Subject: Half-ton bench press for our workshop range

Hello,

We supply tools to repair shops and small factories. Our customers keep asking for a hand-operated arbor press for the bench, to push bearings, bushes and pins in and out and to set the odd rivet. We expect to sell 5,000 a year. It should be a mid-priced trade tool: solid and repairable, but not a premium machine.

It must press with half a tonne (4.9 kN) without anything staying bent. Most jobs are much lighter, and full force comes only now and then. One person works it, and at full force the pull on the handle should be no more than 350 N, friction included.

The work varies a lot. Parts are anything from flat to 95 mm tall, and we want to press them all without packing. Wheels and pulleys up to 120 mm across must fit centred under the ram. Pins of 10 to 25 mm diameter must be able to pass down through the table, with the part held up close around them. Our customers also own punches with 3/8 inch shanks, which the press must hold.

The ram has to stay where it is left, because the user needs a hand free for the work. When the guides wear, the user should be able to take up the play with ordinary spanners.

The press is fixed to the bench with two M8 bolts. Its base may take up 280 mm front to back and 120 mm across; the handle may swing outside that. One person should be able to carry it, so please keep it under 10 kg. It will live indoors, among oil, dust and metal chips.

Please let us know what you propose.

Regards,
Purchasing, workshop tools

---

Distances "behind" and "ahead" are from the ram's axis; heights are from the bench.

## What half a tonne asks of the hand

Parts from 0 to 95 mm tall can need full force at any height, so the force must not depend on the stroke. The frame must be open where a 120 mm wheel goes in.

| Choice | Option | Result at the brief's limits |
|---|---|---|
| Drive | **Rack and pinion** | 95 mm in 1.4 turns (69 mm a turn), same force throughout |
| | Screw, 4 mm lead | 24 turns for 95 mm |
| | Toggle | strong only near the end of its travel, so the head must be reset for each part |
| Frame | **C-shaped, open in front** | the wheel slides in |
| | Two columns | columns either side of a 120 mm wheel stand outside a 120 mm base |
| Handle | **Bar that slides through the shaft** | long arm for force; centred, it turns full circles above the bench |
| | Fixed long arm | strikes the bench on every full turn |

## Why the pinion has only eleven teeth

The ram force acts at the pinion's pitch radius. With 17 teeth of module 2, which need no correction, the torque is 4,900 N × 17 mm = 83 N·m. At a 252 mm arm that is 331 N before any friction, which leaves only 19 N for it, and even eleven teeth lose about 100 N.

Eleven teeth give 4,900 × 11 mm = 54 N·m, or 214 N. They would be undercut without a profile shift of at least 1 − 11 × sin²20° / 2 = 0.36, so I use 0.4.

A smaller module would ease the hand further, but the flanks are already the hard spot. At the pitch point the contact stress is 0.418 × √(5,214 N × 206,000 / (19 × 3.76 mm)) = 1,620 MPa. Module 1.5 raises it to about 1,870 MPa. With module 2 one tooth also carries alone lower on the pinion's flank, on a radius of 2.78 mm: 1,620 × √(3.76 / 2.78) = 1,880 MPa. Hardened teeth are meant to take this now and then; the hardness and depth they need must be worked out before release.

The lever is 14 mm bar, 256 mm between its end caps. Slid out, the middle of the end cap is 252 mm from the shaft. With friction, a 226 mm arm would need about 355 N with ordinary grease and 390 N poorly greased, both too much. The longer arm brings these to 355 × 226 / 252 = 318 N and 390 × 226 / 252 = 350 N, still to be tested. Bending where the lever leaves the hub is at most 350 × 238 / 269 mm³ = 310 MPa, against a yield of roughly 500 MPa for drawn C45.

## Keeping a square ram straight and still

The ram is 19 mm square. That leaves 4.7 mm of wall round a 9.6 mm bore for the 3/8 inch punches, and gives the rack a flat back. It runs in a 19.1 mm channel milled into the head from the front, where a cover closes it. A closed square hole would be harder to cut.

Tooth pressure pushes the ram forward with 4,900 × tan 20° = 1,780 N. A steel gib takes this and passes it to two M6 screws in the cover. The teeth also push behind the ram's axis and tilt it, so the lower screw takes up to (4,900 × 8.3 + 1,780 × 34.5) / 47 mm = 2.2 kN. Two more M6 screws through the head's side take up the sideways play. All four have lock nuts.

The same screws set the drag that holds the ram. The slid-out lever pulls it down with 3.3 N × 114 mm / 11 mm = 34 N, and the ram weighs about 5 N, so a light drag is enough.

The foot travels from 52 to 170.5 mm. At the bottom, a pin in the ram's back lands in the round end of a keyway before the rack can run out of mesh. At the top, the punch-clamping bolt meets a notch in the cover. The rack runs at least 11 mm past the shaft's height at both ends.

## A table that lets pins through

The anvil is a 94 mm disc, 14 mm thick, that turns on a pin 30 mm behind the ram. Any of four slots, 12, 17, 24 and 32 mm wide, comes under the ram. A single wide slot would not hold a part up close round a 10 mm pin, and loose plates get lost. The base has a 30 mm slot beneath. The load goes through the machined seat, not the pivot.

## Where the frame works hardest

The press force closes inside the frame: the pinion lifts the head and the work pushes down the base. The column's front is in tension, so it gets a wide flange, with a thin web and a rim behind. The sharpest place is the corner where the flange meets the base. It has a 13 mm radius that runs out on a 6° ramp under the anvil's rim. I estimate 85 MPa there at full force, to be tested; the iron's grade, which sets the limit, has still to be chosen.

The bench bolts carry only the hand's pull. With the lever upright that is at most 350 N × 462 mm / 208 mm = 777 N, or about 390 N each.

## Pieces, materials and processes

| Piece | Material | Process | What it asks of the shape |
|---|---|---|---|
| Frame | grey iron | sand cast over one core, milled, bored, painted | draft from the web's plane, stock on machined faces |
| Cover | grey iron | sand cast, milled both sides, painted | draft, round corners in the recess |
| Anvil | grey iron | sand cast with its slots, turned, drilled, oiled | drafted slots |
| Ram | C45 | sawn from square bar, rack cut and hardened, ground, blackened | teeth right across |
| Pinion shaft | 42CrMo4 | turned, hobbed, teeth hardened, journals ground, hub zinc plated | run-out for hob and wheel |
| Collar | 11SMnPb30 | turned, tapped, blackened | one plain ring |
| Gib | C45 sheet | laser cut, tumbled, blackened | flat, stock thickness |
| Lever | C45 drawn bar | ends turned and threaded, zinc plated | stock diameter |
| Caps (2) | PA6 | injection moulded, tapped | draft, plain core |
| Knob | phenolic | moulded round an M8 bolt | drafted lobes |

At 5,000 a year, patterns and moulds are worth their cost. A welded frame would need many cut pieces and the same machining afterwards. Bolts, nuts, washers, set screw, stop pin and anvil pin are bought to standard sizes.

## Putting it together

1. Slide the pinion shaft in from the lever's side. Its 27 mm teeth pass through the 28 mm bore.
2. Fix the collar on the far end with 0.4 mm of end play.
3. Set the anvil and its pin on the seat.
4. Lay the ram, with its stop pin, into the channel from the front, in mesh.
5. Bolt on the cover with the gib held in it by grease.
6. Set and lock the four adjusters, then fit the stop bolt.
7. Pass the lever through, then add caps and knob.

## Against the brief

| Target | Verdict |
|---|---|
| 4.9 kN, nothing left bent | to be tested with a proof load |
| Pull of 350 N at most | not shown: estimates are 318 N with ordinary grease, 350 N poorly greased; to be measured |
| Parts 0 to 95 mm tall | met: 0 to 107.5 mm over the anvil |
| Wheels 120 mm across | met: 60 mm radius needed; 67 mm to the column at 95 mm up, 69 mm to the lever's caps |
| Pins 10 to 25 mm | met for pins up to 63 mm long: 12 to 32 mm slots over a 30 mm base slot |
| 3/8 inch punches | met: 9.6 mm bore with clamp bolt |
| Ram stays put | to be tested; drag is adjustable |
| Play taken up with spanners | met: four M6 screws and lock nuts |
| Two M8 bolts | met: 9.5 mm holes |
| Base 280 × 120 mm | met: 245 × 106 mm |
| Under 10 kg | met: 8.69 kg calculated |
| Oil, dust and chips | open: the machined iron faces are bare and must be kept oiled, and the two 5 mm oil holes need plugs |
| Repairable | met: ram, gib and shaft come out once their screws are undone |
| Mid price | not costed; piece prices and assembly time are needed |

Poorly greased, the press has no margin left on hand force. Before release the pull at 4.9 kN must be measured, well and poorly greased. If it exceeds 350 N, the shaft needs low-friction bushes in the frame.

I accept these trade-offs:
- **Teeth:** the flank stress rules out constant full loads and any longer lever.
- **Lever:** slid right out, it reaches 53 mm below bench level. Full turns need it slid in, or the press at the bench's edge.
- **Side adjusters:** they bear directly on the ram, and their lock nuts stand only 3.7 mm proud for a spanner.
- **Top stop:** it is for raising the ram, not for pulling against.

Long pins stay open: the bench is 63 mm below the anvil's face, so longer pins need a hole in the bench. The buyer has still to say whether that will do.

design.py (build123d, millimetres) builds the pieces and their assembly, and ends with product, the parts list, where each made piece names the folder of its shop programs. Its other words: bodies: what moves as one, the first standing still; joins: how the copies of a body hold; joints: a tree, each at 0 in the pose drawn; after: joints that move first; holds_by: the pair that keeps a setting, or hand, or load; lifts_off: kept on by its weight, or free to be pulled out; stops: copies that meet at the end of a range; couples: gears, screws, belts and cables; order: each copy with the way it comes from, and how far; show: about six seconds of the product at work; stands: false if it is held, hung or bolted down; mounted: what a wall, door or bench holds; comes_out: pulls right out; carries: the load of its use; yearly: how many are made in a year; spec: the ratings, loads, sizes and flows of such a product; tolerances: datums, sizes and fits that matter, by piece.

FILE: design.py
"""Half-ton bench arbor press. The ram stands on the z axis, the column behind it at +x, the lever at -y."""
from math import acos, cos, pi, radians, sin, tan

from build123d import *


# Threads and fasteners: ISO 4017 (DIN 933) bolts, ISO 4032 nuts, ISO 7089 and DIN 127 washers
M6, M6_TAP, M6_CLEAR, M8, M8_TAP, M8_PITCH = 6, 5, 6.6, 8, 6.8, 1.25
M12, M12_TAP, M12_PITCH = 12, 10.8, 1.25
HEXAGON = {M6: (10, 4), M8: (13, 5.3)}  # across flats, head height
NUT_H, WASHER_T, LOCK_WASHER_T = 5.2, 1.6, 1.6
LONG_BOLT, SIDE_BOLT, STOP_BOLT, SET_SCREW, STUD = 25, 30, 8, 8, 25  # lengths
SHORT_BOLT = 20

# Ram and pinion shaft
RAM, RAM_L, RAM_EDGE, RAM_Z, STOP_Z = 19, 188, 0.5, 67, 7
TOOL_D, TOOL_DEPTH = 9.6, 12.7  # takes 3/8 inch punch shanks, which the stop bolt clamps
DOWEL_D, DOWEL_L, DOWEL_OUT, DOWEL_Z = 8, 14, 4, 180  # ISO 2338 m6 stop pin above the rack
DOWEL_HOLE_D, DOWEL_DEPTH = 7.97, 12  # reamed for a press fit
RAM_DOWN = -15
MODULE, PRESSURE = 2, 20
TEETH, SHIFT, BACKLASH, ROOT_R, TIP_CUT = 11, 0.4, 0.2, 0.7, 0.3
PITCH, PITCH_R, RACK_LINE = pi * MODULE, MODULE * TEETH / 2, RAM / 2 - MODULE
TIP_R = PITCH_R + (1 + SHIFT) * MODULE - TIP_CUT
SHAFT_X, SHAFT_Z, LEVER_LEAN = RACK_LINE + PITCH_R + SHIFT * MODULE, 210, 14
GAPS_BELOW, RACK_GAPS = 18, 23  # below the mesh and in all
RACK_START = SHAFT_Z - RAM_Z + PITCH_R * radians(180 / TEETH - LEVER_LEAN) - GAPS_BELOW * PITCH
BORE_D, PLAY, HUB_END, CHAMFER = 28, 0.06, 94, 1
SMALL_BORE_D, SMALL_END, END_PLAY = 18, 48, 0.4
FACE_W, NECK_D, NECK_L, NECK_R, NECK_SLOPE = 20, 18, 8, 2, 30  # the neck and its cone let the hob run out
UNDERCUT_D, UNDERCUT_W, UNDERCUT_RAMP, UNDERCUT_R = 16.8, 3, 2, 0.6  # lets the grinding wheel run out
FLAT_W, FLAT_DEPTH, COLLAR_D, COLLAR_L = 8, 1, 32, 14

# Frame
DRAFT, BASE_DRAFT, PANEL_DRAFT, BLEND, WEB_BLEND, ROUND = 1, 2, 15, 3, 2.5, 1.5
STOCK, BASE_STOCK = 2.5, 4  # on the machined faces of the casting
BASE_FRONT, BASE_REAR, BASE_W, BASE_H = -40, 205, 106, 47
FRONT_CORNER, REAR_CORNER = 9, 5
UNDER_Z, FRONT_FOOT, REAR_FOOT = 11, 7, 162
SEAT_Z, SEAT_END, GROOVE_W, SLOT_W = 49, 59, 20, 30
WALL, DECK, RIB_Z, RIB_END = 5.5, 8, 12, 120  # the base is hollow and ribbed underneath
MOUNT_ROOM = 19  # cored round each bench bolt, inside a U-shaped wall that takes its pull down to the bench
MOUNT_X, MOUNT_Y, MOUNT_D = 168, 30, 9.5  # for M8 bench bolts
ARCH_X, ARCH_Z, ARCH_R, RIM_W, RIM_T, WEB_T = 100, 175, 101, 12, 16, 7
THROAT, THROAT_Z, THROAT_R, COVE_R, COVE_Z = 88.5, 177, 68, 13, 48.5
TOE_L, TOE_SLOPE = 28, 6  # the cove runs out into the deck on a shallow ramp, which leaves no notch
FLANGE_T, FLANGE_W, FLANGE_ROUND, FLANGE_LEAN_UP, FLANGE_LEAN_FRONT = 7, 85, 2, 2, 14
HEAD_W, HEAD_H, HEAD_FACE, CHANNEL = 56, 69, -10, RAM + 0.1
BOSS_D, BOSS_END, BOSS_DRAFT, OIL_D, OIL_Y = 54, 41, 3, 5, 34
FAR_BOSS_D, FAR_BOSS_END, FAR_OIL_Y = 34, 32, 22
SIDE_SCREW_Z, SPOT_D, SPOT_Y = 19, 16, 26.5  # shallow spot faces leave the lock nuts proud for a spanner
KEYWAY_W, KEYWAY_DEPTH = 8.4, 4.5  # in the channel's floor; the stop pin lands in its round end
BOLT_THREAD, BOLT_DRILL = 13, 16

# Cover and gib
COVER_T, COVER_STOCK, BOLT_Y, BOLT_Z, FRONT_SCREW_Z = 12, 1.5, 19.5, 28, 12.5
PANEL_W, PANEL_H, PANEL_DEPTH, PAD_D, NUT_BOSS_D = 38, 50, 3, 15, 16
GIB_W, GIB_H, GIB_T, GIB_CORNER, GIB_PLAY = 18, 50, 2, 4, 0.3
NOTCH_W, NOTCH_H, NOTCH_DEPTH, NOTCH_R = 16, 7, 7.5, 4.5  # the stop bolt rises into the cover's lower edge

# Lever, caps and knob
LEVER_D, LEVER_HOLE_D, LEVER_Y, LEVER_L, LEVER_UP = 14, 14.25, 78, 256, 115
CAP_D, CAP_L, CAP_CROWN = 18, 21, 1
END_L, RELIEF_D, RELIEF_W = 14, 10.2, 2.5  # the lever's ends are threaded M12 x 1.25
CAP_THREAD, CAP_HOLE, CAP_MOUTH_D = 16, 18, 11.2
KNOB_D, KNOB_T, LOBES, LOBE_R, VALLEY_R, VALLEY, DOME_D, DOME_H = 32, 8, 6, 3, 6.5, 3.5, 19, 2
KNOB_HUB_D, KNOB_HUB_L = 16, 12

# Anvil
ANVIL_X, ANVIL_D, ANVIL_T, ANVIL_STOCK, ANVIL_TURN = 30, 94, 14, 2, -3
# Each slot's width, and how near the centre it ends
ANVIL_SLOTS = [(17, 16), (12, 16), (32, 15), (24, 15)]
PIN_D, PIN_L, PIN_DEPTH, PIN_HOLE_D = 6, 16, 7, 7
PIN_GRIP = 0.04  # the spring pin is 0.4 to 0.7 oversize and closes in its hole

BOLTS = [(y, z) for y in (-BOLT_Y, BOLT_Y) for z in (-BOLT_Z, BOLT_Z)]
FRONT_SCREWS = [(0, -FRONT_SCREW_Z), (0, FRONT_SCREW_Z)]
SIDE_SCREWS = [(0, -SIDE_SCREW_Z), (0, SIDE_SCREW_Z)]
KEYWAY_Z = RAM_Z + RAM_DOWN + DOWEL_Z + (KEYWAY_W - DOWEL_D) / 2 - SHAFT_Z  # centre of its round end, above the shaft
COLLAR_Y = FAR_BOSS_END + END_PLAY / 2 + COLLAR_L / 2
HEAD_FRONT = Plane((HEAD_FACE, 0, SHAFT_Z), x_dir=(0, -1, 0), z_dir=(-1, 0, 0))
HEAD_SIDE = Plane((0, SPOT_Y, SHAFT_Z), x_dir=(-1, 0, 0), z_dir=(0, 1, 0))
SHAFT_PLANE = Plane((SHAFT_X, 0, SHAFT_Z), x_dir=(1, 0, 0), z_dir=(0, -1, 0))
UP = (Align.CENTER, Align.CENTER, Align.MIN)
DOWN = (Align.CENTER, Align.CENTER, Align.MAX)


def drilled(d, depth, thread_d=0, thread_depth=0, point=140):
    """A blind hole with the drill's point, down from z = 0, and its thread."""
    with BuildPart(mode=Mode.PRIVATE) as hole:
        Cylinder(d / 2, depth, align=DOWN)
        with Locations((0, 0, -depth)):
            Cone(0, d / 2, d / 2 / tan(radians(point / 2)), align=DOWN)
        if thread_d:
            Cylinder(thread_d / 2, thread_depth, align=DOWN)
    return hole.part


def throat(grow):
    """The opening under the head, grown into the column."""
    with BuildSketch(mode=Mode.PRIVATE) as opening:
        with Locations((THROAT + grow, THROAT_Z + grow)):
            Rectangle(2 * THROAT_Z, 2 * THROAT_Z, align=Align.MAX)
        fillet(opening.vertices().sort_by(Axis((0, 0, 0), (1, 1, 0)))[-1], THROAT_R + grow)
    return opening.sketch


def arch(radius):
    with BuildSketch(mode=Mode.PRIVATE) as outline:
        with Locations((ARCH_X, ARCH_Z)):
            Circle(radius)
            Rectangle(2 * radius, ARCH_Z - BASE_H + DECK, align=(Align.CENTER, Align.MAX))
    return outline.sketch


# The frame's halves are drawn as they lie in the sand, drafted up from the parting plane.
def half_base():
    seat, sole, groove = SEAT_Z + BASE_STOCK, -BASE_STOCK, GROOVE_W / 2
    with BuildPart() as base:
        with BuildSketch() as side:
            Polygon((BASE_FRONT, sole), (FRONT_FOOT, sole), (FRONT_FOOT, UNDER_Z), (REAR_FOOT - UNDER_Z, UNDER_Z),
                    (REAR_FOOT - sole, sole), (BASE_REAR, sole), (BASE_REAR, BASE_H), (SEAT_END + 1, BASE_H),
                    (SEAT_END - 3, seat), (ANVIL_X + groove + 1, seat), (ANVIL_X + groove - 3, BASE_H),
                    (ANVIL_X - groove + 3, BASE_H), (ANVIL_X - groove - 1, seat), (BASE_FRONT, seat), align=None)
            fillet(side.vertices().filter_by_position(Axis.Y, UNDER_Z, UNDER_Z), 2 * BLEND)
            fillet(side.vertices().filter_by_position(Axis.Y, BASE_H, BASE_H).sort_by(Axis.X)[:3], BLEND)
        extrude(amount=BASE_W / 2, taper=BASE_DRAFT)
        fillet(base.edges().group_by(Axis.Z)[-1].sort_by(Axis.X)[0], FRONT_CORNER)
        fillet(base.edges().group_by(Axis.Z)[-1].sort_by(Axis.X)[-1], REAR_CORNER)
        deck = base.faces().filter_by(lambda f: f.normal_at().Y > 0.9).sort_by(Axis.X)[-1]
        fillet(deck.edges().filter_by(lambda e: e.center().Z > 1 and e.center().X > THROAT), ROUND)
    return base.part


def half_flange():
    """The flange along the throat, which narrows from the base to the head."""
    lean = (-tan(radians(FLANGE_LEAN_FRONT)), tan(radians(FLANGE_LEAN_UP)), 1)
    edge = Plane((THROAT + FLANGE_T / 2, BASE_H, FLANGE_W / 2), z_dir=lean)
    toe = THROAT - TOE_L
    with BuildPart() as flange:
        with BuildSketch() as profile:
            add(throat(FLANGE_T))
            add(throat(0), mode=Mode.SUBTRACT)
            Polygon((toe, BASE_H - DECK), (THROAT, BASE_H - DECK), (THROAT, COVE_Z),
                    (toe, COVE_Z - TOE_L * tan(radians(TOE_SLOPE))), align=None)
            fillet(profile.vertices().sort_by_distance((THROAT, COVE_Z))[0], COVE_R)
            with Locations((SHAFT_X + BLEND, BASE_H - DECK)):
                Rectangle(THROAT_Z, THROAT_Z, align=Align.MIN, mode=Mode.INTERSECT)
        extrude(amount=BASE_W / 2, taper=DRAFT)
        split(bisect_by=edge, keep=Keep.BOTTOM)
        fillet(flange.faces().filter_by(edge)[0].edges().filter_by(lambda e: e.length > 2 * FLANGE_T), FLANGE_ROUND)
    return flange.part


def half_head():
    with BuildPart() as head:
        with BuildSketch():
            with Locations((SHAFT_X - HEAD_H / 2, SHAFT_Z)):
                SlotCenterToCenter(HEAD_H, HEAD_H)
            split(bisect_by=Plane.YZ.offset(HEAD_FACE - STOCK))
        extrude(amount=HEAD_W / 2, taper=DRAFT)
        fillet(head.edges().group_by(Axis.Z)[-1].sort_by(Axis.X)[1:], ROUND)
    return head.part


def half_frame():
    head, flange, base = half_head(), half_flange(), half_base()
    with BuildPart() as half:
        with BuildSketch():
            add(arch(ARCH_R))
            add(throat(FLANGE_T / 2), mode=Mode.SUBTRACT)
            split(bisect_by=Plane.YZ.offset(SHAFT_X + 5))
        extrude(amount=RIM_T / 2, taper=BASE_DRAFT)
        web = Plane.XY.offset(WEB_T / 2)
        with BuildSketch(web):
            add(arch(ARCH_R - RIM_W))
        extrude(amount=RIM_T, mode=Mode.SUBTRACT)
        draft(half.faces(Select.LAST).filter_by(lambda f: f.center().Z > WEB_T / 2 + 1 and abs(f.normal_at().Z) < 0.01), web, PANEL_DRAFT)
        fillet(half.edges().group_by(Axis.Z)[-1].filter_by(lambda e: e.length > 2 * RIM_W), ROUND)
        add([head, flange])
        fillet(half.edges().filter_by(web).filter_by(lambda e: e.is_interior), WEB_BLEND)
        add(base)
        fillet(half.edges(Select.NEW).filter_by(lambda e: e.center().Z > 0.1), BLEND)
    return half.part


def solid_frame():
    """The frame's outside as cast, with stock on feet, seat, head face and bosses."""
    half = half_frame()
    with BuildPart() as frame:
        add(half.rotate(Axis.X, 90))
        mirror(about=Plane.XZ)
        for side, d, end in ((1, BOSS_D, BOSS_END), (-1, FAR_BOSS_D, FAR_BOSS_END)):
            height = end + STOCK - HEAD_W / 2
            with Locations(SHAFT_PLANE.offset(side * HEAD_W / 2) * Rot(90 - 90 * side, 0, 0)):
                Cone(d / 2, d / 2 - height * tan(radians(BOSS_DRAFT)), height, align=UP)
            fillet(frame.edges(Select.LAST).filter_by(GeomType.CIRCLE).sort_by(SortBy.LENGTH).filter_by(lambda e: e.is_closed)[-1], WEB_BLEND)
    return frame.part


def base_pocket(reach):
    """The room under the base, which runs on by reach below the feet."""
    front, rear, side = BASE_FRONT + WALL, BASE_REAR - WALL, BASE_W / 2 - WALL
    lean = side * tan(radians(BASE_DRAFT))
    with BuildPart() as pocket:
        with BuildSketch(mode=Mode.PRIVATE) as plan:
            Polygon((front, 0), (front + lean, -side), (rear - lean, -side), (rear, 0), (rear - lean, side), (front + lean, side), align=None)
            fillet(plan.vertices().filter_by(lambda v: abs(v.Y) > 1), WALL)
        extrude(plan.sketch, amount=BASE_H - DECK - 1, taper=DRAFT)
        extrude(plan.sketch, amount=-reach)
    return pocket.part


def base_core(reach):
    """The pocket, less two ribs and the walls round the slot and the bench bolts, which step up ahead of the rear feet; and the front slot."""
    pocket = base_pocket(reach)
    with BuildPart() as relief:
        with BuildSketch(Plane.XZ) as step:
            with Locations((REAR_FOOT + BLEND, UNDER_Z + BLEND)):
                Rectangle(MOUNT_ROOM + WALL, BASE_H, align=Align.MAX)
            fillet(step.vertices(), BLEND)
        extrude(amount=BASE_W, both=True)
        add(pocket, mode=Mode.INTERSECT)
    with BuildPart() as core:
        add(pocket)
        with BuildSketch(Plane.XY.offset(-STOCK)):
            for y in (-MOUNT_Y, MOUNT_Y):
                SlotCenterPoint((MOUNT_X, 2 * y), (MOUNT_X, y), MOUNT_ROOM + 2 * WALL)
                SlotCenterPoint((MOUNT_X, 2 * y), (MOUNT_X, y), MOUNT_ROOM, mode=Mode.SUBTRACT)
        with BuildSketch(Plane.XY.offset(RIB_Z)):
            SlotCenterPoint((BASE_FRONT, 0), (0, 0), SLOT_W + 2 * WALL)
            with Locations((0, (SLOT_W + WALL) / 2), (0, -(SLOT_W + WALL) / 2)):
                SlotOverall(2 * RIB_END, WALL)
        extrude(amount=BASE_H, taper=-DRAFT, mode=Mode.SUBTRACT)
        fillet(core.edges(Select.NEW).filter_by(lambda e: abs(e.tangent_at().Z) > 0.9), BLEND)
        fillet(core.edges().group_by(Axis.Z)[-1], WEB_BLEND)
        add(relief.part)
        with BuildSketch(Plane.XY.offset(-reach)):
            SlotCenterPoint((BASE_FRONT, 0), (0, 0), SLOT_W)
        extrude(amount=SEAT_Z + 2 * reach)
    return core.part


def make_frame():
    casting, pocket, core = solid_frame(), base_pocket(2 * BASE_STOCK), base_core(2 * BASE_STOCK)
    with BuildPart() as frame:
        add([casting, pocket])
        add(core, mode=Mode.SUBTRACT)
        split(bisect_by=Plane.XY)
        with Locations((BASE_FRONT, 0, SEAT_Z)):
            Box(2 * (SEAT_END + BLEND - BASE_FRONT), 2 * BASE_W, 2 * BASE_STOCK, align=UP, mode=Mode.SUBTRACT)
        with Locations((MOUNT_X, MOUNT_Y), (MOUNT_X, -MOUNT_Y)):
            Cylinder(MOUNT_D / 2, SEAT_Z, align=UP, mode=Mode.SUBTRACT)
        with Locations((ANVIL_X, 0)):
            Cylinder(PIN_HOLE_D / 2, SEAT_Z, align=UP, mode=Mode.SUBTRACT)
        with Locations(HEAD_FRONT):
            Box(2 * HEAD_W, 2 * HEAD_H, 2 * STOCK, align=UP, mode=Mode.SUBTRACT)
            Box(CHANNEL, 2 * HEAD_H, CHANNEL / 2 - HEAD_FACE, align=DOWN, mode=Mode.SUBTRACT)
            with Locations(*BOLTS):
                add(drilled(M6_TAP, BOLT_DRILL, M6, BOLT_THREAD), mode=Mode.SUBTRACT)
        with BuildSketch(HEAD_FRONT):
            SlotCenterPoint((0, HEAD_H / 2), (0, KEYWAY_Z), KEYWAY_W)
        extrude(amount=HEAD_FACE - CHANNEL / 2 - KEYWAY_DEPTH, mode=Mode.SUBTRACT)
        with Locations(SHAFT_PLANE.offset(BOSS_END)):
            Cylinder(BOSS_D / 2, 2 * STOCK, align=UP, mode=Mode.SUBTRACT)
            CounterBoreHole(SMALL_BORE_D / 2, BORE_D / 2, BOSS_END + (FACE_W + END_PLAY) / 2)
        with Locations(SHAFT_PLANE.offset(-FAR_BOSS_END)):
            Cylinder(FAR_BOSS_D / 2, 2 * STOCK, align=DOWN, mode=Mode.SUBTRACT)
        with Locations(HEAD_SIDE), Locations(*SIDE_SCREWS):
            Cylinder(SPOT_D / 2, 4 * STOCK, align=UP, mode=Mode.SUBTRACT)
            Cylinder(M6 / 2, SPOT_Y, align=DOWN, mode=Mode.SUBTRACT)
        with Locations((SHAFT_X, -OIL_Y, SHAFT_Z), (SHAFT_X, FAR_OIL_Y, SHAFT_Z)):
            Cylinder(OIL_D / 2, BOSS_D, align=UP, mode=Mode.SUBTRACT)
    return frame.part


def cover_casting():
    with BuildPart() as cover:
        with BuildSketch(Plane.XY.offset(-COVER_STOCK)):
            RectangleRounded(HEAD_W, HEAD_H, ROUND)
        extrude(amount=COVER_T + 2 * COVER_STOCK, taper=DRAFT)
        floor = Plane.XY.offset(COVER_T - PANEL_DEPTH)
        with BuildSketch(floor) as panel:
            Rectangle(PANEL_W, PANEL_H)
            with Locations(*BOLTS):
                Circle(PAD_D / 2, mode=Mode.SUBTRACT)
            fillet(panel.vertices(), 2)
        extrude(amount=2 * PANEL_DEPTH, mode=Mode.SUBTRACT)
        draft(cover.faces(Select.LAST).filter_by(lambda f: abs(f.normal_at().Z) < 0.01), floor, 5)
        with Locations(floor), Locations(*FRONT_SCREWS):
            Cone(NUT_BOSS_D / 2, NUT_BOSS_D / 2 - 0.5, PANEL_DEPTH + COVER_STOCK, align=UP)
        fillet(cover.edges().filter_by_position(Axis.Z, COVER_T - PANEL_DEPTH, COVER_T - PANEL_DEPTH), 1)
    return cover.part


def make_cover():
    casting = cover_casting()
    with BuildPart() as cover:
        add(casting)
        Box(2 * HEAD_W, 2 * HEAD_H, COVER_T, align=UP, mode=Mode.INTERSECT)
        with BuildSketch():
            RectangleRounded(GIB_W + 2 * GIB_PLAY, GIB_H + 2 * GIB_PLAY, GIB_CORNER + GIB_PLAY)
        extrude(amount=GIB_T, mode=Mode.SUBTRACT)
        with BuildSketch(), Locations((0, -HEAD_H / 2)):
            RectangleRounded(NOTCH_W, 2 * NOTCH_H, NOTCH_R)
        extrude(amount=NOTCH_DEPTH, mode=Mode.SUBTRACT)
        with Locations(*BOLTS):
            Hole(M6_CLEAR / 2)
        with Locations(*FRONT_SCREWS):
            Hole(M6 / 2)
    return cover.part


def make_gib():
    with BuildPart() as gib:
        with BuildSketch():
            RectangleRounded(GIB_W, GIB_H, GIB_CORNER)
        extrude(amount=GIB_T)
    return gib.part


def make_ram():
    slope, root = tan(radians(PRESSURE)), RACK_LINE - 1.25 * MODULE
    half_gap = [(x, PITCH / 4 + (x - RACK_LINE) * slope) for x in (root, RAM / 2 + 1)]
    with BuildPart() as ram:
        with BuildSketch():
            Rectangle(RAM, RAM)
        extrude(amount=RAM_L)
        chamfer(ram.edges().filter_by(Axis.Z).group_by(Axis.X)[0], RAM_EDGE)
        with BuildSketch(Plane.XZ) as gaps, Locations(*[(0, RACK_START + k * PITCH) for k in range(RACK_GAPS)]):
            Polygon(*[(x, -z) for x, z in half_gap], *half_gap[::-1], align=None)
            fillet(gaps.vertices().group_by(Axis.X)[0], ROOT_R)
        extrude(amount=RAM, both=True, mode=Mode.SUBTRACT)
        add(drilled(TOOL_D, TOOL_DEPTH, point=118), rotation=(180, 0, 0), mode=Mode.SUBTRACT)
        with Locations((0, 0, STOP_Z)):
            Cylinder(M6 / 2, RAM, rotation=(0, -90, 0), align=UP, mode=Mode.SUBTRACT)
        with Locations(Plane((RAM / 2, 0, DOWEL_Z), z_dir=(1, 0, 0))):
            add(drilled(DOWEL_HOLE_D, DOWEL_DEPTH, point=118), mode=Mode.SUBTRACT)
    return ram.part


def tooth_gap():
    """The gap between two involute teeth, centred on +x."""
    base_r, root_r = PITCH_R * cos(radians(PRESSURE)), PITCH_R - (1.25 - SHIFT) * MODULE
    width = PITCH / 2 - 2 * SHIFT * MODULE * tan(radians(PRESSURE)) + BACKLASH

    def involute(r):
        return tan(acos(base_r / r)) - acos(base_r / r)

    def flank(r):
        angle = width / 2 / PITCH_R - involute(PITCH_R) + involute(max(r, base_r))
        return r * cos(angle), r * sin(angle)

    with BuildSketch(mode=Mode.PRIVATE) as gap:
        with BuildLine():
            side = Spline(*[flank(base_r + (TIP_R + 0.3 - base_r) * (k / 6) ** 1.5) for k in range(7)])
            Polyline((root_r, 0), (root_r, flank(root_r)[1]), side @ 0)
            Line(side @ 1, (TIP_R + MODULE, 0))
            mirror(about=Plane.XZ)
        make_face()
        fillet(gap.vertices().group_by(Axis.X)[0].filter_by(lambda v: abs(v.Y) > 0.1), ROOT_R)
    return gap.sketch

def make_pinion_shaft():
    small, large = (SMALL_BORE_D - PLAY) / 2, (BORE_D - PLAY) / 2
    neck, undercut = FACE_W / 2 + NECK_L, FACE_W / 2 + UNDERCUT_W
    journal = neck + (large - NECK_D / 2) / tan(radians(NECK_SLOPE))
    with BuildPart() as shaft:
        with BuildSketch(Plane.XZ) as profile:
            Polygon((0, -SMALL_END), (small, -SMALL_END), (small, -undercut), (UNDERCUT_D / 2, UNDERCUT_RAMP - undercut),
                    (UNDERCUT_D / 2, -FACE_W / 2), (TIP_R, -FACE_W / 2), (TIP_R, FACE_W / 2),
                    (NECK_D / 2, FACE_W / 2), (NECK_D / 2, neck), (large, journal), (large, HUB_END), (0, HUB_END), align=None)
            for corner, radius in (((NECK_D / 2, FACE_W / 2), NECK_R), ((NECK_D / 2, neck), NECK_R), ((UNDERCUT_D / 2, -FACE_W / 2), UNDERCUT_R)):
                fillet(profile.vertices().sort_by_distance(corner)[0], radius)
            for corner in ((small, -SMALL_END), (large, HUB_END)):
                chamfer(profile.vertices().sort_by_distance(corner)[0], CHAMFER)
        revolve(axis=Axis.Z)
        with BuildSketch(), PolarLocations(0, TEETH, start_angle=180 / TEETH):
            add(tooth_gap())
        extrude(amount=FACE_W / 2 + NECK_R, both=True, mode=Mode.SUBTRACT)
        with Locations(Plane.XZ * Pos(0, LEVER_Y)):
            Hole(LEVER_HOLE_D / 2)
        with Locations((0, 0, HUB_END)):
            CounterSinkHole(M8 / 2, (M8 + CHAMFER) / 2, HUB_END - LEVER_Y, 90)
        with Locations((0, small - FLAT_DEPTH, -COLLAR_Y)):
            Box(BORE_D, BORE_D, FLAT_W, align=(Align.CENTER, Align.MIN, Align.CENTER), mode=Mode.SUBTRACT)
    return shaft.part


def make_collar():
    with BuildPart() as collar:
        Cylinder(COLLAR_D / 2, COLLAR_L)
        Hole(SMALL_BORE_D / 2)
        chamfer(collar.edges().filter_by(GeomType.CIRCLE), CHAMFER / 2)
        Cylinder(M6 / 2, COLLAR_D, rotation=(-90, 0, 0), align=UP, mode=Mode.SUBTRACT)
    return collar.part


def make_lever():
    shoulder, tip = LEVER_L / 2, LEVER_L / 2 + END_L
    with BuildPart() as lever:
        with BuildSketch(Plane.XZ) as profile:
            Polygon((0, 0), (LEVER_D / 2, 0), (LEVER_D / 2, shoulder), (RELIEF_D / 2, shoulder), (RELIEF_D / 2, shoulder + RELIEF_W),
                    (M12 / 2, shoulder + RELIEF_W), (M12 / 2, tip), (0, tip), align=None)
            chamfer(profile.vertices().group_by(Axis.Y)[-1].sort_by(Axis.X)[-1], CHAMFER)
        revolve(axis=Axis.Z)
        mirror(about=Plane.XY)
    return lever.part


def cap_moulding():
    top = CAP_D / 2 - CAP_L * tan(radians(DRAFT))
    with BuildPart() as cap:
        with BuildSketch(Plane.XZ) as profile:
            with BuildLine():
                Polyline((0, CAP_L), (0, CAP_HOLE), (M12_TAP / 2, CAP_HOLE), (CAP_MOUTH_D / 2, 0), (CAP_D / 2, 0), (top, CAP_L - CAP_CROWN))
                TangentArc((0, CAP_L), (top, CAP_L - CAP_CROWN), tangent=(1, 0))
            make_face()
            for corner in ((top, CAP_L), (M12_TAP / 2, CAP_HOLE)):
                fillet(profile.vertices().sort_by_distance(corner)[0], 1)
        revolve(axis=Axis.Z)
    return cap.part


def make_cap():
    moulding = cap_moulding()
    with BuildPart() as cap:
        add(moulding)
        Cylinder(M12 / 2, CAP_THREAD, align=UP, mode=Mode.SUBTRACT)
    return cap.part


def knob_outside():
    with BuildPart() as knob:
        with BuildSketch() as star:
            Circle(KNOB_D / 2)
            with PolarLocations(KNOB_D / 2 + VALLEY_R - VALLEY, LOBES, start_angle=180 / LOBES):
                Circle(VALLEY_R, mode=Mode.SUBTRACT)
            fillet(star.vertices(), LOBE_R)
        extrude(amount=KNOB_T)
        draft(knob.faces().filter_by(GeomType.CYLINDER), Plane.XY, DRAFT)
        fillet(knob.edges().group_by(Axis.Z)[-1], 1)
        with Locations((0, 0, KNOB_T)):
            Cone(DOME_D / 2, DOME_D / 2 + 0.5, 1, align=DOWN, mode=Mode.SUBTRACT)
        with BuildSketch(Plane.XZ):
            with BuildLine():
                Polyline((0, KNOB_T - 1 + DOME_H), (0, KNOB_T - 1), (DOME_D / 2 - 0.5, KNOB_T - 1))
                TangentArc((0, KNOB_T - 1 + DOME_H), (DOME_D / 2 - 0.5, KNOB_T - 1), tangent=(1, 0))
            make_face()
        revolve(axis=Axis.Z)
        Cone(KNOB_HUB_D / 2 - 0.5, KNOB_HUB_D / 2, KNOB_HUB_L, align=DOWN)
    return knob.part


def make_knob():
    outside, stud = knob_outside(), make_bolt(M8, STUD)
    with BuildPart() as knob:
        add(outside)
        add(stud, mode=Mode.SUBTRACT)
    return knob.part


def anvil_casting():
    with BuildPart() as anvil:
        with BuildSketch(Plane.XY.offset(-ANVIL_STOCK)):
            Circle(ANVIL_D / 2 + ANVIL_STOCK)
            for k, (width, end) in enumerate(ANVIL_SLOTS):
                with Locations(Rot(0, 0, 90 * k)):
                    SlotCenterPoint((ANVIL_D / 2, 0), (end + width / 2, 0), width, mode=Mode.SUBTRACT)
        extrude(amount=ANVIL_T + 2 * ANVIL_STOCK, taper=DRAFT)
    return anvil.part


def make_anvil():
    casting = anvil_casting()
    with BuildPart() as anvil:
        Cylinder(ANVIL_D / 2, ANVIL_T, align=UP)
        chamfer(anvil.edges().filter_by(GeomType.CIRCLE), CHAMFER / 2)
        add(casting, mode=Mode.INTERSECT)
        add(drilled(PIN_D, PIN_DEPTH), rotation=(180, 0, 0), mode=Mode.SUBTRACT)
    return anvil.part


def hexagon(flats, height):
    with BuildPart(mode=Mode.PRIVATE) as prism:
        Cylinder(flats / 2 / cos(radians(30)), height, align=UP)
        chamfer(prism.edges().filter_by(GeomType.CIRCLE), 0.06 * flats)
        with BuildSketch():
            RegularPolygon(flats / 2, 6, major_radius=False)
        extrude(amount=height, mode=Mode.INTERSECT)
    return prism.part


def make_bolt(d, length):
    with BuildPart() as bolt:
        Cylinder(d / 2, length, align=DOWN)
        chamfer(bolt.edges().sort_by(Axis.Z)[0], 0.6)
        add(hexagon(*HEXAGON[d]))
    return bolt.part


def make_nut():
    with BuildPart() as nut:
        add(hexagon(HEXAGON[M6][0], NUT_H))
        Hole(M6 / 2)
    return nut.part


def make_set_screw():
    with BuildPart() as screw:
        Cylinder(M6 / 2, SET_SCREW, align=DOWN)
        chamfer(screw.edges().sort_by(Axis.Z)[0], 0.6)
        with BuildSketch():
            RegularPolygon(1.5, 6, major_radius=False)
        extrude(amount=-3.5, mode=Mode.SUBTRACT)
    return screw.part


def make_dowel():
    with BuildPart() as dowel:
        Cylinder(DOWEL_D / 2, DOWEL_L, align=UP)
        chamfer(dowel.edges().filter_by(GeomType.CIRCLE), DOWEL_D / 10)
    return dowel.part


def make_ring(outside, bore, height, slit=0):
    """A washer or, with its slit, a spring washer or spring pin."""
    with BuildPart() as ring:
        Cylinder(outside / 2, height, align=UP)
        Hole(bore / 2)
        if slit:
            Box(outside, slit, height, align=(Align.MIN, Align.CENTER, Align.MIN), mode=Mode.SUBTRACT)
    return ring.part


if __name__ == "__main__":
    cap, nut, long_bolt, short_bolt = make_cap(), make_nut(), make_bolt(M6, LONG_BOLT), make_bolt(M6, SHORT_BOLT)
    washer, lock_washer = make_ring(12, 6.4, WASHER_T), make_ring(11.8, 6.1, LOCK_WASHER_T, 0.8)
    front, side = HEAD_FRONT.location, HEAD_SIDE.location
    shaft = SHAFT_PLANE.location * Rot(0, 0, LEVER_LEAN)
    lever = shaft * Pos(0, LEVER_UP - LEVER_L / 2, LEVER_Y) * Rot(-90, 0, 0)
    knob = SHAFT_PLANE.location * Pos(0, 0, LEVER_Y + LEVER_D / 2 + STUD)
    anvil = Pos(ANVIL_X, 0, SEAT_Z) * Rot(0, 0, ANVIL_TURN)
    stop = Pos(-TOOL_D / 2 - STOP_BOLT, 0, RAM_Z + STOP_Z) * Rot(0, -90, 0) * Rot(0, 0, 90)
    ends = [lever * Rot(turn, 0, 0) * Pos(0, 0, LEVER_L / 2) for turn in (0, 180)]
    gib = RAM / 2 + HEAD_FACE
    assembly = Compound(children=[
        Location() * make_frame(),  # Frame-1
        Pos(0, 0, RAM_Z) * make_ram(),  # Ram-1
        stop * make_bolt(M6, STOP_BOLT),  # Stop bolt-1
        Pos(RAM / 2 + DOWEL_OUT, 0, RAM_Z + DOWEL_Z) * Rot(0, -90, 0) * make_dowel(),  # Stop pin-1
        shaft * make_pinion_shaft(),  # Pinion shaft-1
        shaft * Pos(0, 0, -COLLAR_Y) * make_collar(),  # Collar-1
        shaft * Pos(0, (SMALL_BORE_D - PLAY) / 2 - FLAT_DEPTH + SET_SCREW, -COLLAR_Y) * Rot(-90, 0, 0) * make_set_screw(),  # Collar screw-1
        front * make_cover(),  # Cover-1
        front * Pos(0, 0, gib) * make_gib(),  # Gib-1
        *[front * Pos(y, z, COVER_T) * washer for y, z in BOLTS],  # Washer
        *[front * Pos(y, z, COVER_T + WASHER_T) * lock_washer for y, z in BOLTS],  # Spring washer
        *[front * Pos(y, z, COVER_T + WASHER_T + LOCK_WASHER_T) * Rot(0, 0, 90) * long_bolt for y, z in BOLTS],  # Cover bolt
        *[front * Pos(y, z, gib + GIB_T + SHORT_BOLT) * Rot(0, 0, 90) * short_bolt for y, z in FRONT_SCREWS],  # Front adjuster
        *[side * Pos(x, z, RAM / 2 - SPOT_Y + SIDE_BOLT) * make_bolt(M6, SIDE_BOLT) for x, z in SIDE_SCREWS],  # Side adjuster
        *[front * Pos(y, z, COVER_T) * Rot(0, 0, 90) * nut for y, z in FRONT_SCREWS],  # Lock nut
        *[side * Pos(x, z) * nut for x, z in SIDE_SCREWS],  # Lock nut
        lever * make_lever(),  # Lever-1
        *[end * cap for end in ends],  # Cap
        knob * make_knob(),  # Knob-1
        knob * make_bolt(M8, STUD),  # Knob stud-1
        anvil * make_anvil(),  # Anvil-1
        anvil * Pos(0, 0, PIN_DEPTH - PIN_L) * make_ring(PIN_D + PIN_GRIP, 3.6, PIN_L, 0.8),  # Anvil pin-1
    ])

RATED = 4900  # newtons at the ram
FEED = PITCH_R * pi / 180  # mm of ram for a degree of the lever
RAM_UP = SHAFT_Z - HEAD_H / 2 + NOTCH_H - (RAM_Z + STOP_Z + HEXAGON[M6][0] / 2)
ALONG_LEVER = Vector(-sin(radians(LEVER_LEAN)), 0, cos(radians(LEVER_LEAN)))
LEVER_SLIDE = [(BORE_D - PLAY) / 2 - LEVER_UP, LEVER_L - LEVER_UP - (BORE_D - PLAY) / 2]
FRONT, NEAR, FAR, ABOVE = [-1, 0, 0], [0, -1, 0], [0, 1, 0], [0, 0, 1]


def copies(name, *numbers):
    return [f"{name}-{n}" for n in numbers]


def thread(male, d, pitch, start, end):
    return {"male": male, "d": d, "pitch": pitch, "from": start, "to": end}


product = {
    "name": "Half-ton bench arbor press",
    "yearly": 5000,
    "pieces": {
        "Frame": {"folder": "frame", "material": "cast iron", "finish": "#1668b4 paint",  # seat, channel and bores stay bare
                  "threads": [thread(False, M6, 1, [x, SPOT_Y, SHAFT_Z + z], [x, CHANNEL / 2, SHAFT_Z + z]) for x, z in SIDE_SCREWS]},
        "Cover": {"folder": "cover", "material": "cast iron", "finish": "#1668b4 paint",  # the back stays bare
                  "threads": [thread(False, M6, 1, [y, z, COVER_T], [y, z, GIB_T]) for y, z in FRONT_SCREWS]},
        "Gib": {"folder": "gib", "material": "steel C45", "finish": "blackened steel"},
        "Ram": {"folder": "ram", "material": "steel C45", "finish": "blackened steel",
                "threads": [thread(False, M6, 1, [-RAM / 2, 0, STOP_Z], [-TOOL_D / 2, 0, STOP_Z])]},
        "Pinion shaft": {"folder": "pinion_shaft", "material": "alloy steel 42CrMo4", "finish": "zinc steel"},
        "Collar": {"folder": "collar", "material": "free-cutting steel 11SMnPb30", "finish": "blackened steel"},
        "Lever": {"folder": "lever", "material": "steel C45", "finish": "zinc steel",  # bends before a tooth breaks
                  "threads": [thread(True, M12, M12_PITCH, [0, 0, s * (LEVER_L / 2 + RELIEF_W)], [0, 0, s * (LEVER_L / 2 + END_L)]) for s in (1, -1)]},
        "Cap": {"folder": "cap", "material": "PA6", "finish": "black plastic",
                "threads": [thread(False, M12, M12_PITCH, [0, 0, 0], [0, 0, CAP_THREAD])]},
        "Knob": {"folder": "knob", "material": "bakelite", "finish": "black plastic"},
        "Anvil": {"folder": "anvil", "material": "cast iron", "finish": "cast iron"},
        "Knob stud": {"bought": f"ISO4017 M8x{STUD}"},
        "Stop bolt": {"bought": f"ISO4017 M6x{STOP_BOLT} 12.9 with nylon locking patch", "finish": "blackened steel"},
        "Stop pin": {"bought": f"ISO2338 {DOWEL_D}x{DOWEL_L}", "finish": "blackened steel"},
        "Cover bolt": {"bought": f"ISO4017 M6x{LONG_BOLT}", "finish": "#1668b4 paint"},
        "Washer": {"bought": "ISO7089 M6", "finish": "#1668b4 paint"},
        "Spring washer": {"bought": "spring washer DIN 127 B6", "material": "spring steel", "finish": "#1668b4 paint"},
        "Front adjuster": {"bought": f"ISO4017 M6x{SHORT_BOLT}", "finish": "zinc steel"},
        "Side adjuster": {"bought": f"ISO4017 M6x{SIDE_BOLT}", "finish": "zinc steel"},
        "Lock nut": {"bought": "ISO4032 M6", "finish": "zinc steel"},
        "Collar screw": {"bought": f"ISO4026 M6x{SET_SCREW}"},
        "Anvil pin": {"bought": f"spring pin ISO 8752 {PIN_D}x{PIN_L}", "material": "spring steel", "finish": "blackened steel"},
    },
    "bodies": {
        "frame": ["Frame-1"],
        "shaft": ["Pinion shaft-1", "Collar-1", "Collar screw-1"],
        "ram": ["Ram-1", "Stop bolt-1", "Stop pin-1"],
        "lever": ["Lever-1", "Cap-1", "Cap-2"],
        "knob": ["Knob-1", "Knob stud-1"],
        "anvil": ["Anvil-1", "Anvil pin-1"],
    },
    "joins": [
        ["Knob-1", "Knob stud-1", "overmould"],
        ["Stop pin-1", "Ram-1", "press"],
        ["Anvil pin-1", "Anvil-1", "press"],
    ],
    "joints": [
        # The front adjusters press the gib on the ram; this drag holds the ram and, through the teeth, the lever.
        # Slid right out, the lever meets the bench before it hangs straight down: the full turns need it slid in
        {"name": "pinion", "type": "hinge", "on": "frame", "moves": "shaft", "at": [SHAFT_X, 0, SHAFT_Z], "axis": NEAR,
         "range": [-RAM_UP / FEED, -RAM_DOWN / FEED], "holds_by": ["Gib-1", "Ram-1"]},
        {"name": "ram", "type": "slide", "on": "frame", "moves": "ram", "at": [0, 0, SHAFT_Z], "axis": ABOVE,
         "range": [RAM_DOWN, RAM_UP], "holds_by": ["Gib-1", "Ram-1"]},
        {"name": "knob", "type": "screw", "on": "shaft", "moves": "knob", "at": [SHAFT_X, -HUB_END, SHAFT_Z], "axis": NEAR,
         "pitch": M8_PITCH, "range": [0, 8 * 360], "comes_out": True},
        {"name": "lever", "type": "slide", "on": "shaft", "moves": "lever", "at": [SHAFT_X, -LEVER_Y, SHAFT_Z], "axis": ALONG_LEVER,
         "range": LEVER_SLIDE, "after": {"knob": 180, "pinion": -90}, "holds_by": ["Knob stud-1", "Lever-1"]},
        {"name": "anvil", "type": "hinge", "on": "frame", "moves": "anvil", "at": [ANVIL_X, 0, SEAT_Z], "axis": ABOVE, "lifts_off": True},
    ],
    "couples": [{"follows": "ram", "drive": "pinion", "ratio": -FEED, "between": ["Ram-1", "Pinion shaft-1"]}],
    "stops": [
        {"joint": "ram", "at": RAM_DOWN, "between": ["Stop pin-1", "Frame-1"]},
        {"joint": "ram", "at": RAM_UP, "between": ["Stop bolt-1", "Cover-1"]},
        {"joint": "lever", "at": LEVER_SLIDE[0], "between": ["Cap-1", "Pinion shaft-1"]},
        {"joint": "lever", "at": LEVER_SLIDE[1], "between": ["Cap-2", "Pinion shaft-1"]},
    ],
    "order": [
        {"put": ["Frame-1"]},
        {"put": ["Pinion shaft-1"], "from": NEAR, "travel": 100},
        {"put": ["Collar-1"], "from": FAR, "travel": 30},
        {"put": ["Collar screw-1"], "from": ALONG_LEVER, "travel": 40},  # with thread lock
        {"group": "anvil", "steps": [{"put": ["Anvil-1"]}, {"put": ["Anvil pin-1"], "from": [0, 0, -1], "travel": 20}]},
        {"put": ["@anvil"], "path": [[0, 0, 15], [-130, 0, 0]]},
        {"group": "ram", "steps": [{"put": ["Ram-1"]}, {"put": ["Stop pin-1"], "from": [1, 0, 0], "travel": 15}]},
        {"put": ["@ram"], "from": FRONT, "travel": 60},
        {"group": "cover", "steps": [{"put": ["Cover-1"]}, {"put": ["Gib-1"], "from": [1, 0, 0], "travel": 10}]},  # stuck in with grease
        {"put": ["@cover"], "from": FRONT, "travel": 40},
        {"put": copies("Washer", 1, 2, 3, 4), "from": FRONT, "travel": 30},
        {"put": copies("Spring washer", 1, 2, 3, 4), "from": FRONT, "travel": 30},
        {"put": copies("Cover bolt", 1, 2, 3, 4), "from": FRONT, "travel": 40},
        # Each nut is run onto its bolt first, and is locked once the bolt is set
        {"put": copies("Lock nut", 1, 2), "from": FRONT, "travel": 30},
        {"put": copies("Front adjuster", 1, 2), "from": FRONT, "travel": 30},
        {"put": copies("Lock nut", 3, 4), "from": FAR, "travel": 30},
        {"put": copies("Side adjuster", 1, 2), "from": FAR, "travel": 45},
        {"put": ["Stop bolt-1"], "from": FRONT, "travel": 40},
        {"put": ["Lever-1"], "from": ALONG_LEVER, "travel": 180},
        {"put": ["Cap-1"], "from": ALONG_LEVER, "travel": 25},  # with thread lock
        {"put": ["Cap-2"], "from": -ALONG_LEVER, "travel": 25},  # with thread lock
        # The knob is not pushed on: it is moulded round its stud
        {"group": "knob", "steps": [{"put": ["Knob stud-1"]}, {"put": ["Knob-1"], "from": NEAR, "travel": 20}]},
        {"put": ["@knob"], "from": NEAR, "travel": 20},
    ],
    "show": [
        {"move": {"pinion": -530}, "seconds": 1.7},
        {"move": {"anvil": 180}, "seconds": 0.8},
        {"move": {"pinion": -40}, "seconds": 1.6},
        {"move": {"knob": 180}, "seconds": 0.3},
        {"move": {"lever": 120}, "seconds": 0.6},
        {"move": {"knob": 0}, "seconds": 0.3},
        {"move": {"pinion": 20}, "seconds": 0.9},
    ],
    "carries": [{"on": ["Anvil-1"], "newtons": RATED}],
    "stands": False,
    "mounted": ["Frame-1"],
    "spec": {
        "work": [{"drive": "pinion", "by": "arm", "out": "ram", "travel": 117, "newtons": RATED}],
        "loads": [{"on": "Ram-1", "newtons": RATED, "way": ABOVE, "at": [0, 0, RAM_Z]},
                  {"joint": "pinion", "newton_metres": RATED * PITCH_R / 1000}],
        "size": [BASE_REAR - BASE_FRONT, None, None],
        "grams": 8690,
    },
    "tolerances": {
        # From the channel's floor and near wall: the ram has 0.05 to 0.15 of side play, the teeth 0.12 to 0.21 of backlash
        "Frame": {"general": "ISO 2768-mK", "datums": [[CHANNEL / 2, 0, SHAFT_Z - 25], [0, -CHANNEL / 2, SHAFT_Z]],
                  "features": [{"at": [SHAFT_X, -OIL_Y, SHAFT_Z], "size": "H7", "position": 0.08, "ra": 1.6},
                               {"at": [SHAFT_X, SPOT_Y, SHAFT_Z], "size": "H7", "position": 0.08, "ra": 1.6},
                               {"at": [0, CHANNEL / 2, SHAFT_Z], "place": 0.03},
                               {"at": [0, SLOT_W, SEAT_Z], "place": 0.05},  # keeps the seat square to the ram
                               *[{"at": [(CHANNEL + KEYWAY_DEPTH) / 2, y, SHAFT_Z + BOLT_Z], "place": 0.05} for y in (-KEYWAY_W / 2, KEYWAY_W / 2)]]},
        "Ram": {"general": "ISO 2768-mK", "datums": [[RAM / 2, 0, STOP_Z], [0, -RAM / 2, RAM_L / 2]],
                "features": [{"at": [0, RAM / 2, RAM_L / 2], "place": 0.02}, {"at": [-RAM / 2, 0, RAM_L / 2], "place": 0.02},
                             {"at": [RAM / 4, 0, DOWEL_Z], "size": "H8", "position": 0.1}]},
        "Pinion shaft": {"general": "ISO 2768-mK",
                         "features": [{"at": [(BORE_D - PLAY) / 2, 0, OIL_Y], "size": "h7", "ra": 0.8},
                                      {"at": [(SMALL_BORE_D - PLAY) / 2, 0, -FAR_OIL_Y], "size": "h7", "ra": 0.8}]},
        "Collar": {"general": "ISO 2768-mK", "features": [{"at": [0, 0, COLLAR_L / 3], "size": "H8"}]},
    },
}
